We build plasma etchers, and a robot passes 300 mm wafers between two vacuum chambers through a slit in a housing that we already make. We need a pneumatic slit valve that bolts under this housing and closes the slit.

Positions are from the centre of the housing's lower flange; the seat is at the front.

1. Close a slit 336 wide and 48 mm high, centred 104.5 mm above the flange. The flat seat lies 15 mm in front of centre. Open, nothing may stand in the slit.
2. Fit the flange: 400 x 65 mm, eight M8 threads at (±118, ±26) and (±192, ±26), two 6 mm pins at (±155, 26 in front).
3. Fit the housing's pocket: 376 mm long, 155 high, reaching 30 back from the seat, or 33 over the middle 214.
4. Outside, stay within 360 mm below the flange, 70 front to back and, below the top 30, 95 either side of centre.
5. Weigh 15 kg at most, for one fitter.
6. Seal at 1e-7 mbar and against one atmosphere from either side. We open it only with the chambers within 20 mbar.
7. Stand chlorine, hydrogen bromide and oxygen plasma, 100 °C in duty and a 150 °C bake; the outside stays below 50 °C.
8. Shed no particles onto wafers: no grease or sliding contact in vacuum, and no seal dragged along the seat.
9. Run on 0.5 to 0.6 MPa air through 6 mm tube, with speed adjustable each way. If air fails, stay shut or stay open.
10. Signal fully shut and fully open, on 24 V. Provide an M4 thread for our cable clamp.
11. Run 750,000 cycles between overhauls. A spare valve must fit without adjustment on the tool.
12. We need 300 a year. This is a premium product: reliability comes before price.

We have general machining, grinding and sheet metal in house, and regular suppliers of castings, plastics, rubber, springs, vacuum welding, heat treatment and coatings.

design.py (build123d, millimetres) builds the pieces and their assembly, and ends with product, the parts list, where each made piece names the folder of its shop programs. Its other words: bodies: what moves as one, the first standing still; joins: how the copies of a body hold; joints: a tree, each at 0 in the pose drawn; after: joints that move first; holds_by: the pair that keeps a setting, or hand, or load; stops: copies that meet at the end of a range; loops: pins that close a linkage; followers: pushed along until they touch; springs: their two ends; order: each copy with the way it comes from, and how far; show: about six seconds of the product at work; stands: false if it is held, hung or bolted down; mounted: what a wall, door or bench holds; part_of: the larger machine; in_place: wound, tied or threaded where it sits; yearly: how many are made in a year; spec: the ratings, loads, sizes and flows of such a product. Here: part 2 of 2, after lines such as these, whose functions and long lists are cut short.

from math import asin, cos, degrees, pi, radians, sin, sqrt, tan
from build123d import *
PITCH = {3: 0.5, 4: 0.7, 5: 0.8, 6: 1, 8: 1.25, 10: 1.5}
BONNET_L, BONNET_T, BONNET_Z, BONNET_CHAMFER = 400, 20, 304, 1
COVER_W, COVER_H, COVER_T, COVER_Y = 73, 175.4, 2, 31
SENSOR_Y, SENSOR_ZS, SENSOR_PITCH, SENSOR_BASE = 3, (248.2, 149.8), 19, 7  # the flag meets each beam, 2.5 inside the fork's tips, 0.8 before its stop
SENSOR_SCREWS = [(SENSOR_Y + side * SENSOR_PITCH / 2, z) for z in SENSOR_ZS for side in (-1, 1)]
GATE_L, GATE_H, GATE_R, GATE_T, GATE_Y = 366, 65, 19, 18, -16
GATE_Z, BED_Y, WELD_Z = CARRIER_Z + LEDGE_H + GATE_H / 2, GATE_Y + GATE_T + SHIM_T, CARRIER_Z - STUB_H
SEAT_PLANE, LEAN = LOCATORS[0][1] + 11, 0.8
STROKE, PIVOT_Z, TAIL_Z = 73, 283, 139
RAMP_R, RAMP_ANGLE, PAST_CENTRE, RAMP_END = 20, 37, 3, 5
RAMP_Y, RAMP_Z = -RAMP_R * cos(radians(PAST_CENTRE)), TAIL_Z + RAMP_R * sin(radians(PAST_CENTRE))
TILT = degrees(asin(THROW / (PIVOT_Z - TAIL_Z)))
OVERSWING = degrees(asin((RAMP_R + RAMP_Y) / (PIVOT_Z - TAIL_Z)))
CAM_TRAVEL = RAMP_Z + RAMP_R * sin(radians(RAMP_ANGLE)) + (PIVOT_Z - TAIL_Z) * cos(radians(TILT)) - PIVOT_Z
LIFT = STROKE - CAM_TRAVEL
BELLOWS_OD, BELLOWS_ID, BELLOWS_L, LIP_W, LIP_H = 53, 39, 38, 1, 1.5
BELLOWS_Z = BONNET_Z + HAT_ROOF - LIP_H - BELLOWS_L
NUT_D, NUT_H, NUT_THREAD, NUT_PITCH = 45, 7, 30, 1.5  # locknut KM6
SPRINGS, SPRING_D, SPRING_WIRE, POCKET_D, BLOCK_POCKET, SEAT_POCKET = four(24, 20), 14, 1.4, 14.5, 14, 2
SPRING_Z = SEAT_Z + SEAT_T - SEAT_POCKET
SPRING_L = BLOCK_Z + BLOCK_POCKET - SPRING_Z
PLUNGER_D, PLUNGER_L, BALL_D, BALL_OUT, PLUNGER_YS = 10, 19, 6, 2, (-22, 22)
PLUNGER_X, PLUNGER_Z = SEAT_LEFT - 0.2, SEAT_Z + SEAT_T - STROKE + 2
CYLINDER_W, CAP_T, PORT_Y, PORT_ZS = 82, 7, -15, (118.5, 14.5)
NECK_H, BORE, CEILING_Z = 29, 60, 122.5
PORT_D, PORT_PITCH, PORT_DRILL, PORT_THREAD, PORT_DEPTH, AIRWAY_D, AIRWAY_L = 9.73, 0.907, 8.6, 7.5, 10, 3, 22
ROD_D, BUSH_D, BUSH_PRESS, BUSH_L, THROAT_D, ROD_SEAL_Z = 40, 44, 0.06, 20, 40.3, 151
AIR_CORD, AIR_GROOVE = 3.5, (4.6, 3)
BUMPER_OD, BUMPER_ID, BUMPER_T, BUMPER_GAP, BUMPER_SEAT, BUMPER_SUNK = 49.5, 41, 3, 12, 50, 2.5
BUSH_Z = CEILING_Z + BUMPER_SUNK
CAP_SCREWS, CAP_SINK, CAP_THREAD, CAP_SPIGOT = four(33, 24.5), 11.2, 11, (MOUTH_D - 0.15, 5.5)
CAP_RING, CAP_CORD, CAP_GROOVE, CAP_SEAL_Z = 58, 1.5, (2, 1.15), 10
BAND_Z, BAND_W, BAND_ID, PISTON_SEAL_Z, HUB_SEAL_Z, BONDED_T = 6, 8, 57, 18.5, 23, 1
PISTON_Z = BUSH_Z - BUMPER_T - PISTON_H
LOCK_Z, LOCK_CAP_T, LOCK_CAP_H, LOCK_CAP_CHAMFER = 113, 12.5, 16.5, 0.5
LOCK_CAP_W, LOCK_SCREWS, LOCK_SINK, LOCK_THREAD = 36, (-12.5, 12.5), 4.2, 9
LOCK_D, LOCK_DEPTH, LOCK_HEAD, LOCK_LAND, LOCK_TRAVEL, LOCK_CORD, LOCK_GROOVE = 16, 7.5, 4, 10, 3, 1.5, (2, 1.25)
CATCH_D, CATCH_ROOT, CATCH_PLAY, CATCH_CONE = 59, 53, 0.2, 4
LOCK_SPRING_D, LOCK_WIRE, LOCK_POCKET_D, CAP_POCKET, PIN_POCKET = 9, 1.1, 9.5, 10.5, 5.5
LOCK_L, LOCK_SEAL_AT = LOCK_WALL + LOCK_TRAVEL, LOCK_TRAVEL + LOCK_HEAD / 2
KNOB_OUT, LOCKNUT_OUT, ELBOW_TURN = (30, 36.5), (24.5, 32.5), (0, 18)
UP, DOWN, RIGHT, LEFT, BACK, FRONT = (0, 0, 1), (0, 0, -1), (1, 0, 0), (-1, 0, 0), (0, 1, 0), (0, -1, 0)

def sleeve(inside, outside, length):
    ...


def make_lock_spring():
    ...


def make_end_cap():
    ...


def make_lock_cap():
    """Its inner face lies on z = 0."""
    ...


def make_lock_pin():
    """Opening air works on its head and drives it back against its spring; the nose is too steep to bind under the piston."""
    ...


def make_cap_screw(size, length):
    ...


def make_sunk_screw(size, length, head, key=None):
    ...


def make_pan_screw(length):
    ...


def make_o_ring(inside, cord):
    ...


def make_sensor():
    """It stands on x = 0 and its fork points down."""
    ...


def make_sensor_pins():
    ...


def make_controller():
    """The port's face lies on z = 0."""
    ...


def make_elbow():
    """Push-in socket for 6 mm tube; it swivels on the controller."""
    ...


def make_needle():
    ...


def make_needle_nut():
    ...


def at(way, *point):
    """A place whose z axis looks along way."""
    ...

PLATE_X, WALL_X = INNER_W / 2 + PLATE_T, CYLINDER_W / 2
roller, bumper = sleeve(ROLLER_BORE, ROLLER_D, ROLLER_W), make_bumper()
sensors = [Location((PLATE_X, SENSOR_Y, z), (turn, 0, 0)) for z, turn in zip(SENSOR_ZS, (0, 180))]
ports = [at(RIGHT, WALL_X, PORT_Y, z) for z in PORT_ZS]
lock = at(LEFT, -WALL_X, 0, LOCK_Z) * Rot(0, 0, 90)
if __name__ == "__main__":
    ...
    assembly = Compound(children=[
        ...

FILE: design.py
        Pos(0, 0, BUSH_Z) * sleeve(ROD_D, BUSH_D + BUSH_PRESS, BUSH_L),  # Rod bush-1
        *[Pos(0, 0, z) * make_o_ring(39.5, AIR_CORD) for z in (ROD_SEAL_Z, PISTON_Z + HUB_SEAL_Z)],  # Rod O-ring
        Pos(0, 0, BUSH_Z - BUMPER_T) * bumper,  # Bumper-1
        Pos(0, 0, CAP_T + CAP_SPIGOT[1] - BUMPER_SUNK) * bumper,  # Bumper-2
        Pos(0, 0, 0) * make_end_cap(),  # End cap-1
        Pos(0, 0, CAP_SEAL_Z) * make_o_ring(CAP_RING, CAP_CORD),  # Cap O-ring-1
        *[at(DOWN, x, y, 0) * make_sunk_screw(5, 16, CAP_SINK, 3) for x, y in CAP_SCREWS],  # Cap screw
        lock * make_lock_cap(),  # Lock cap-1
        lock * make_lock_pin(),  # Lock pin-1
        lock * Pos(0, 0, -LOCK_SEAL_AT) * make_o_ring(13, LOCK_CORD),  # Lock O-ring-1
        lock * Pos(0, 0, -PIN_POCKET) * make_lock_spring(),  # Lock spring-1
        *[lock * Pos(x, 0, LOCK_CAP_T - LOCK_SINK) * make_cap_screw(4, 16) for x in LOCK_SCREWS],  # Lock screw
        *[place * make_sensor() for place in sensors],  # Sensor
        *[place * make_sensor_pins() for place in sensors],  # Sensor pins
        *[at(RIGHT, PLATE_X + SENSOR_BASE, y, z) * sleeve(3.2, 6, 0.5) for y, z in SENSOR_SCREWS],  # Sensor washer
        *[at(RIGHT, PLATE_X + SENSOR_BASE + 0.5, y, z) * make_pan_screw(12) for y, z in SENSOR_SCREWS],  # Sensor screw
        *[port * make_controller() for port in ports],  # Controller
        *[port * Rot(0, 0, turn) * make_elbow() for port, turn in zip(ports, ELBOW_TURN)],  # Controller elbow
        *[port * Pos(0, 0, out) * make_needle() for port, out in zip(ports, KNOB_OUT)],  # Controller needle
        *[port * Pos(0, 0, out) * make_needle_nut() for port, out in zip(ports, LOCKNUT_OUT)],  # Controller nut
    ])


def made(name, material, finish):
    return {name: {"folder": name.lower().replace(" ", "_"), "material": material, "finish": finish}}


def bought(name, material, finish, **more):
    return {"bought": name, "material": material, "finish": finish, **more}


def thread(male, d, pitch, z0, z1):
    return {"male": male, "d": d, "pitch": pitch, "from": [0, 0, z0], "to": [0, 0, z1]}


def copies(name, *numbers):
    return [f"{name}-{k}" for k in (numbers if len(numbers) > 1 else range(1, numbers[0] + 1))]


def put(names, way, travel):
    return {"put": names if isinstance(names, list) else [names], "from": way, "travel": travel}


ALLOY, STEEL, CASE_STEEL = "aluminium 6061-T6", "steel C45", "case-hardening steel 16MnCr5"
INOX, VACUUM_INOX, AGED_INOX = "stainless steel 304", "stainless steel 316L", "stainless steel 17-4PH"
BRIGHT, PALE, DARK = "stainless steel", "#b4b5a4 anodised aluminium", "#66675a anodised aluminium"
SENSOR = "slot photosensor, L-shaped, 5 mm slot, 5-24 V, 4-pin plug"
CONTROLLER = "elbow speed controller R1/8, 6 mm tube, meter-out"
CONTROLLER_PARTS = ("Controller", "Controller elbow", "Controller needle", "Controller nut")
PLUNGER = "spring ball plunger M10 x 19, heavy spring, ball 6, stroke 2, 57 to 104 N"
SEAL_LOAD = 3800  # N: the ring's squeeze and one atmosphere on the gate
THRUST = round(0.55 * pi * BORE ** 2 / 4)  # N at 0.55 MPa

product = {
    "name": "Pneumatic roller-cam slit valve 336 x 48",
    "yearly": 300,
    "part_of": "wafer transfer port of a plasma etcher",
    "stands": False,
    "mounted": ["Bonnet-1"],
    "pieces": {
        **made("Gate", ALLOY, "#a9ab9e anodised aluminium"), **made("Shim", VACUUM_INOX, BRIGHT),
        **made("Carrier", AGED_INOX, BRIGHT), **made("Stem", AGED_INOX, BRIGHT), **made("End ring", AGED_INOX, BRIGHT),  # from aged bar
        **made("Bonnet", INOX, BRIGHT), **made("Bellows flange", VACUUM_INOX, BRIGHT),
        **made("Bellows", AGED_INOX, BRIGHT),
        **made("Stem block", "alloy steel 42CrMo4", "nickel"), **made("Piston", "alloy steel 42CrMo4", "blackened steel"),  # 30 HRC as sold
        **made("Spring seat", STEEL, "blackened steel"), **made("Pivot pin", "bearing steel 100Cr6", "steel"), **made("Cam pin", "bearing steel 100Cr6", "steel"),
        **made("Cam", CASE_STEEL, "steel"), **made("Spring", "spring steel", "steel"),
        **made("Flag", INOX, BRIGHT), **made("Piston rod", STEEL, "chrome"), **made("Guide pad", "acetal (POM)", "white plastic"),
        **made("Cylinder", ALLOY, DARK), **made("End cap", ALLOY, PALE), **made("Bumper", "rubber PU", "amber rubber"),
        **made("Right plate", ALLOY, PALE), **made("Left plate", ALLOY, PALE), **made("Cover", INOX, BRIGHT),
        **made("Lock cap", ALLOY, "aluminium"), **made("Lock pin", CASE_STEEL, "steel"), **made("Lock spring", "spring steel", "steel"),
        **made("Cradle", "tool steel D2", "steel"),
        "Gate O-ring": bought("O-ring 250 x 4.5 FFKM, 60 Shore A", "rubber FFKM", "#f1eedd rubber"),
        "Bonnet O-ring": bought("O-ring 264 x 2.5 FKM", "rubber FKM", "black rubber"),
        "Flange O-ring": bought("ORING 43x2.5", "rubber FKM", "black rubber"),
        "Stem O-ring": bought("ORING 31.5x2", "rubber FKM", "black rubber"),
        "Piston O-ring": bought("ORING 53.5x3.5", "rubber NBR", "black rubber"),
        "Rod O-ring": bought("ORING 39.5x3.5", "rubber NBR", "black rubber"),
        "Cap O-ring": bought("ORING 58x1.5", "rubber NBR", "black rubber"),
        "Lock O-ring": bought("ORING 13x1.5", "rubber NBR", "black rubber"),
        "Bonded seal": bought("bonded sealing washer M8, steel and NBR", "mild steel S235", "zinc steel"),
        "Wear band": bought("split wear band 60 x 57 x 8, filled PTFE", "PTFE", "brown plastic", flexible=True),
        "Rod bush": bought("wrapped PTFE-lined bronze bush 40 x 44 x 20", "phosphor bronze", "bronze"),
        "Roller": bought("needle track roller RNAST8, 12 x 24 x 9.8", "bearing steel 100Cr6", "steel"),
        "Cam roller": bought("needle track roller NATV6-X, 6 x 19 x 12", "bearing steel 100Cr6", "steel"),
        "Dowel": bought("hardened pull dowel ISO 8735 8x20", "bearing steel 100Cr6", "steel"),
        "Key pin": bought("hardened dowel pin ISO 8734 4x12", "bearing steel 100Cr6", "steel"),
        "Plunger": bought(PLUNGER, "stainless steel 303", BRIGHT, threads=[thread(True, PLUNGER_D, PITCH[PLUNGER_D], 0, -PLUNGER_L)]),
        "Plunger ball": bought(PLUNGER, "stainless steel 440C", BRIGHT),
        "Key": bought("parallel key DIN 6885 A 6x6x12", STEEL, "steel"),
        "Locknut": bought("slotted shaft nut KM6 M30x1.5", STEEL, "steel", threads=[thread(False, NUT_THREAD, NUT_PITCH, 0, NUT_H)]),
        "Gate screw": bought("vented socket cap screw M6x14, A4", "stainless steel 316", BRIGHT, threads=[thread(True, 6, 1, 0, -14)]),
        "Gate washer": bought("spring lock washer DIN 7980 M6, A4", "stainless steel 316", BRIGHT),
        "Cover screw": bought("countersunk cross-recess screw ISO 7046 M3x8", INOX, BRIGHT, threads=[thread(True, 3, 0.5, -1.3, -8)]),
        "Foot washer": bought("spring lock washer DIN 127 M8", INOX, BRIGHT),
        "Sensor washer": bought("small washer ISO 7092 M3", INOX, BRIGHT),
        **{name: bought(size, INOX, BRIGHT) for name, size in {
            "Foot screw": "ISO4762 M8x25", "Piston screw": "ISO4762 M8x25", "Neck screw": "ISO4762 M6x20", "Flange screw": "ISO4762 M5x16",
            "Lock screw": "ISO4762 M4x16", "Cap screw": "ISO10642 M5x16", "Set screw": "ISO4026 M4x8",
            "Cradle screw": "ISO4762 M4x16", "Sensor screw": "ISO7045 M3x12", "Flag screw": "ISO7045 M3x6"}.items()},
        "Sensor": bought(SENSOR, "PBT-GF30", "black plastic"),
        "Sensor pins": bought(SENSOR, "brass C260", "tin"),
        "Controller": bought(CONTROLLER, "brass C360", "nickel", threads=[thread(True, PORT_D, PORT_PITCH, 2, -6), thread(False, 5, 0.5, 24.5, 15)]),
        "Controller elbow": bought(CONTROLLER, "PBT-GF30", "black plastic"),
        "Controller needle": bought(CONTROLLER, "brass C360", "nickel", threads=[thread(True, 5, 0.5, 0, -15)]),
        "Controller nut": bought(CONTROLLER, ALLOY, "#5fb8a0 anodised aluminium", threads=[thread(False, 5, 0.5, 0, 4)]),
    },
    "bodies": {
        "frame": ["Bonnet-1"],
        "piston": ["Piston-1", "Piston rod-1", "Wear band-1", "Piston O-ring-1", "Rod O-ring-2", "Bonded seal-1", "Piston screw-1", "Cam-1", "Key pin-1",
                   "Spring seat-1", *copies("Guide pad", 5, 6), "Set screw-1", "Flag-1", *copies("Flag screw", 2), *copies("Spring", 4)],
        "pivot rollers": ["Roller-1", "Roller-2"],
        "stem": ["Stem-1", "Carrier-1", "Gate-1", "Gate O-ring-1", *copies("Shim", 2), *copies("Gate washer", 4), *copies("Gate screw", 4),
                 "End ring-1", "Stem O-ring-1", "Stem block-1", *copies("Guide pad", 4), "Key-1", "Locknut-1", *copies("Pivot pin", 2), "Cam pin-1"],
        "cam roller": ["Cam roller-1"],
        "lock pin": ["Lock pin-1", "Lock O-ring-1"],
        **{f"ball {k}": [f"Plunger ball-{k}"] for k in (1, 2)},
    },
    "joins": [
        ["Carrier-1", "Stem-1", "weld"],  # electron-beam butt weld through the whole section, dressed flush and aged again
        ["Bellows-1", "Bellows flange-1", "weld"],
        ["Pivot pin-1", "Stem block-1", "press"], ["Pivot pin-2", "Stem block-1", "press"], ["Key pin-1", "Piston rod-1", "press"],
        *[[dowel, "Bonnet-1", "press"] for dowel in copies("Dowel", 2)], *[[dowel, "Cylinder-1", "press"] for dowel in copies("Dowel", 3, 4)],
        *[[pad, "Stem block-1", "press"] for pad in copies("Guide pad", 4)], *[[pad, "Spring seat-1", "press"] for pad in copies("Guide pad", 5, 6)],
        *[[plunger, "Left plate-1", "glue"] for plunger in copies("Plunger", 2)],  # thread locker
        ["Bonnet O-ring-1", "Bonnet-1", "rests"],  # it lies in its open groove until the housing is bolted on
        ["Rod bush-1", "Cylinder-1", "press"], ["Bumper-1", "Cylinder-1", "glue"], ["Bumper-2", "End cap-1", "glue"],
        ["Locknut-1", "Stem-1", "glue"], ["Piston screw-1", "Cam-1", "glue"],  # thread locker
        *[[screw, "Spring seat-1", "glue"] for screw in ("Set screw-1", *copies("Flag screw", 2))],  # thread locker
        *[[f"Controller elbow-{k}", f"Controller-{k}", "press"] for k in (1, 2)],  # captive as sold, it swivels stiffly on its seals
    ],
    "joints": [
        {"name": "lock", "type": "slide", "on": "frame", "moves": "lock pin", "at": [-WALL_X, 0, LOCK_Z], "axis": LEFT, "range": [0, LOCK_TRAVEL]},
        {"name": "lift", "type": "slide", "on": "frame", "moves": "pivot rollers", "at": [0, 0, PIVOT_Z], "axis": UP, "range": [-LIFT, 0],
         "after": {"lock": LOCK_TRAVEL, "press": -CAM_TRAVEL}, "holds_by": ["Plunger ball-1", "Spring seat-1"]},
        {"name": "press", "type": "slide", "on": "pivot rollers", "moves": "piston", "at": [0, 0, BUSH_Z], "axis": UP, "range": [-CAM_TRAVEL, 0],
         "after": {"lock": LOCK_TRAVEL}, "holds_by": ["Lock pin-1", "Piston-1"]},
        {"name": "tilt", "type": "hinge", "on": "pivot rollers", "moves": "stem", "at": [0, 0, PIVOT_Z], "axis": LEFT, "range": [-OVERSWING, TILT]},
        {"name": "ramp", "type": "hinge", "on": "piston", "moves": "cam roller", "at": [0, RAMP_Y, RAMP_Z], "axis": RIGHT, "range": [0, PAST_CENTRE + RAMP_ANGLE]},
        *[{"name": f"detent {k}", "type": "slide", "on": "frame", "moves": f"ball {k}", "at": [PLUNGER_X, y, PLUNGER_Z], "axis": LEFT, "range": [0, BALL_OUT]}
          for k, y in enumerate(PLUNGER_YS, 1)],
    ],
    "followers": [{"joint": f"detent {k}", "between": [f"Plunger ball-{k}", "Spring seat-1"], "toward": -1} for k in (1, 2)],
    "loops": [{"between": ["cam roller", "stem"], "at": [0, 0, TAIL_Z], "axis": RIGHT}],
    "stops": [
        {"joint": "press", "at": 0, "between": ["Piston-1", "Bumper-1"]}, {"joint": "press", "at": -CAM_TRAVEL, "between": ["Cam roller-1", "Cam-1"]},
        {"joint": "lift", "at": 0, "between": ["Roller-1", "Cradle-1"]}, {"joint": "lift", "at": -LIFT, "between": ["Piston-1", "Bumper-2"]},
        {"joint": "lock", "at": 0, "between": ["Lock pin-1", "Cylinder-1"]}, {"joint": "lock", "at": LOCK_TRAVEL, "between": ["Lock pin-1", "Lock cap-1"]},
    ],
    "springs": [
        *[{"copy": f"Spring-{k}", "from": ["piston", [x, y, SPRING_Z]], "to": ["stem", [x, y, SPRING_Z + SPRING_L]]} for k, (x, y) in enumerate(SPRINGS, 1)],
        {"copy": "Bellows-1", "from": ["stem", [0, 0, BELLOWS_Z]], "to": ["frame", [0, 0, BELLOWS_Z + BELLOWS_L]]},
        {"copy": "Lock spring-1", "from": ["lock pin", [PIN_POCKET - WALL_X, 0, LOCK_Z]], "to": ["frame", [-CAP_POCKET - WALL_X, 0, LOCK_Z]]},
    ],
    "order": [
        {"put": ["Bonnet-1"]},
        {"group": "bellows", "steps": [{"put": ["Bellows flange-1"]}, put("Bellows-1", DOWN, 45), put("End ring-1", DOWN, 30),
                                       put("Stem O-ring-1", DOWN, 15), put("Flange O-ring-1", UP, 10)]},
        put("@bellows", DOWN, 30), put(copies("Flange screw", 4), DOWN, 60),
        {"group": "stem", "steps": [{"put": ["Stem-1"]}, put("Carrier-1", UP, 20)]},
        put("@stem", UP, 210), put("Key-1", RIGHT, 30),
        {"group": "block", "steps": [{"put": ["Stem block-1"]}, put("Roller-1", RIGHT, 20), put("Pivot pin-1", RIGHT, 30),
                                     put("Roller-2", LEFT, 20), put("Pivot pin-2", LEFT, 30),
                                     put(copies("Guide pad", 2), RIGHT, 10), put(copies("Guide pad", 3, 4), LEFT, 10)]},
        put("@block", DOWN, 180), put("Locknut-1", DOWN, 130), put(copies("Spring", 4), DOWN, 40),
        {"group": "seat", "steps": [{"put": ["Spring seat-1"]}, put("Flag-1", RIGHT, 20), put(copies("Flag screw", 2), RIGHT, 40),
                                    put(copies("Guide pad", 5, 6), RIGHT, 10)]},
        put("@seat", DOWN, 120),
        {"group": "cam", "steps": [{"put": ["Cam-1"]}, put("Cam roller-1", RIGHT, 30)]},
        put("@cam", DOWN, 50), put("Cam pin-1", RIGHT, 40),
        {"group": "rod", "steps": [{"put": ["Piston rod-1"]}, put("Key pin-1", DOWN, 15)]},
        {"group": "cylinder", "steps": [{"put": ["Cylinder-1"]}, put("Rod bush-1", DOWN, 150), put("Bumper-1", DOWN, 130), put("Rod O-ring-1", UP, 20),
                                        put("Dowel-3", RIGHT, 20), put("Dowel-4", LEFT, 20), put("@rod", UP, 70)]},
        put("@cylinder", DOWN, 140),
        {"group": "right", "steps": [{"put": ["Right plate-1"]}, put("Cradle-1", LEFT, 20), put(copies("Cradle screw", 2), LEFT, 25)]},
        put("@right", RIGHT, 40),
        {"group": "left", "steps": [{"put": ["Left plate-1"]}, put("Cradle-2", RIGHT, 20), put(copies("Cradle screw", 3, 4), RIGHT, 25)]},
        put("@left", LEFT, 40),
        put(copies("Dowel", 2), DOWN, 30), put(copies("Neck screw", 4), RIGHT, 30), put(copies("Neck screw", 5, 6, 7, 8), LEFT, 30),
        put(copies("Foot washer", 4), DOWN, 20), put(copies("Foot screw", 4), DOWN, 40),
        {"group": "piston", "steps": [{"put": ["Piston-1"]}, {"put": ["Wear band-1"], "in_place": "opened"},
                                      put("Piston O-ring-1", UP, 30), put("Rod O-ring-2", UP, 30)]},
        put("@piston", DOWN, 130), put("Bonded seal-1", DOWN, 100), put("Piston screw-1", DOWN, 120),
        put("Set screw-1", FRONT, 20),  # only now, when the cam has lined itself up in the fork
        {"group": "cap", "steps": [{"put": ["End cap-1"]}, put("Bumper-2", UP, 10), put("Cap O-ring-1", UP, 15)]},
        put("@cap", DOWN, 20), put(copies("Cap screw", 4), DOWN, 25),
        {"group": "lock", "steps": [{"put": ["Lock pin-1"]}, put("Lock O-ring-1", RIGHT, 15)]},
        put("@lock", LEFT, 40), put("Lock spring-1", LEFT, 25), put("Lock cap-1", LEFT, 25), put(copies("Lock screw", 2), LEFT, 30),
        *[put([f"Plunger-{k}", f"Plunger ball-{k}"], LEFT, 30) for k in (1, 2)],
        *[put([f"Sensor-{k}", f"Sensor pins-{k}"], RIGHT, 30) for k in (1, 2)],
        put(copies("Sensor washer", 4), RIGHT, 20), put(copies("Sensor screw", 4), RIGHT, 30),
        *[put([f"{part}-{k}" for part in CONTROLLER_PARTS], RIGHT, 30) for k in (1, 2)],
        put("Cover-1", FRONT, 20), put(copies("Cover screw", 2), FRONT, 20), put("Cover-2", BACK, 20), put(copies("Cover screw", 3, 4), BACK, 20),
        put("Bonnet O-ring-1", UP, 130), put(copies("Shim", 2), FRONT, 20), put("Gate-1", FRONT, 40),
        put(copies("Gate washer", 4), BACK, 20), put(copies("Gate screw", 4), BACK, 30), put("Gate O-ring-1", FRONT, 20),
    ],
    "show": [
        {"move": {"lock": LOCK_TRAVEL}, "seconds": 0.3}, {"move": {"press": -CAM_TRAVEL}, "seconds": 0.9}, {"move": {"lift": -LIFT}, "seconds": 1.8},
        {"move": {"lift": 0}, "seconds": 1.8}, {"move": {"press": 0}, "seconds": 0.9}, {"move": {"lock": 0}, "seconds": 0.3},
    ],
    "spec": {
        "size": [BONNET_L, 2 * (COVER_Y + COVER_T), GATE_Z + GATE_H / 2], "grams": 12000, "wafer": 300, "volts": 24,
        "bar": 6, "mbar": 1e-7, "meets": ["Cl2", "HBr", "O2 plasma"],
        "bake_c": 150, "range_c": [0, 100],  # the vacuum side only; drive and sensors bear 55 C
        "vacuum": ["Gate-1", *copies("Shim", 2), "Carrier-1", "Stem-1", "Bonnet-1", "Bellows flange-1", "Bellows-1", "End ring-1"],
        "wetted": ["Gate-1", "Gate O-ring-1"],
        # the gate shuts the slit, which is in the tool's housing and 48 high
        "mates": [["Gate-1", "slit 300", [0, SEAT_PLANE, GATE_Z], FRONT], ["Bonnet-1", "housing flange 400 x 65", [0, 0, BONNET_Z + BONNET_T], UP],
                  *[["Cylinder-1", "Rp1/8", [WALL_X, PORT_Y, z], RIGHT] for z in PORT_ZS]],
        "work": [{"drive": "press", "by": "fluid", "out": "tilt", "travel": round(TILT, 1), "newtons": SEAL_LOAD * (GATE_Z - PIVOT_Z), "rated": THRUST}],
        "loads": [{"on": "Gate-1", "newtons": SEAL_LOAD, "way": BACK, "at": [0, SEAT_PLANE, GATE_Z]}, {"in": "Cylinder-1", "bar": 6}],
        "flows": [{"of": "air", "bar": 6, "in": [WALL_X + 12, PORT_Y, z], "out": inside, "bore": 2}
                  for z, inside in zip(PORT_ZS, ([0, CATCH_D / 2 - 0.5, CEILING_Z - 1], [0, 0, PISTON_Z / 2]))],
    },
}
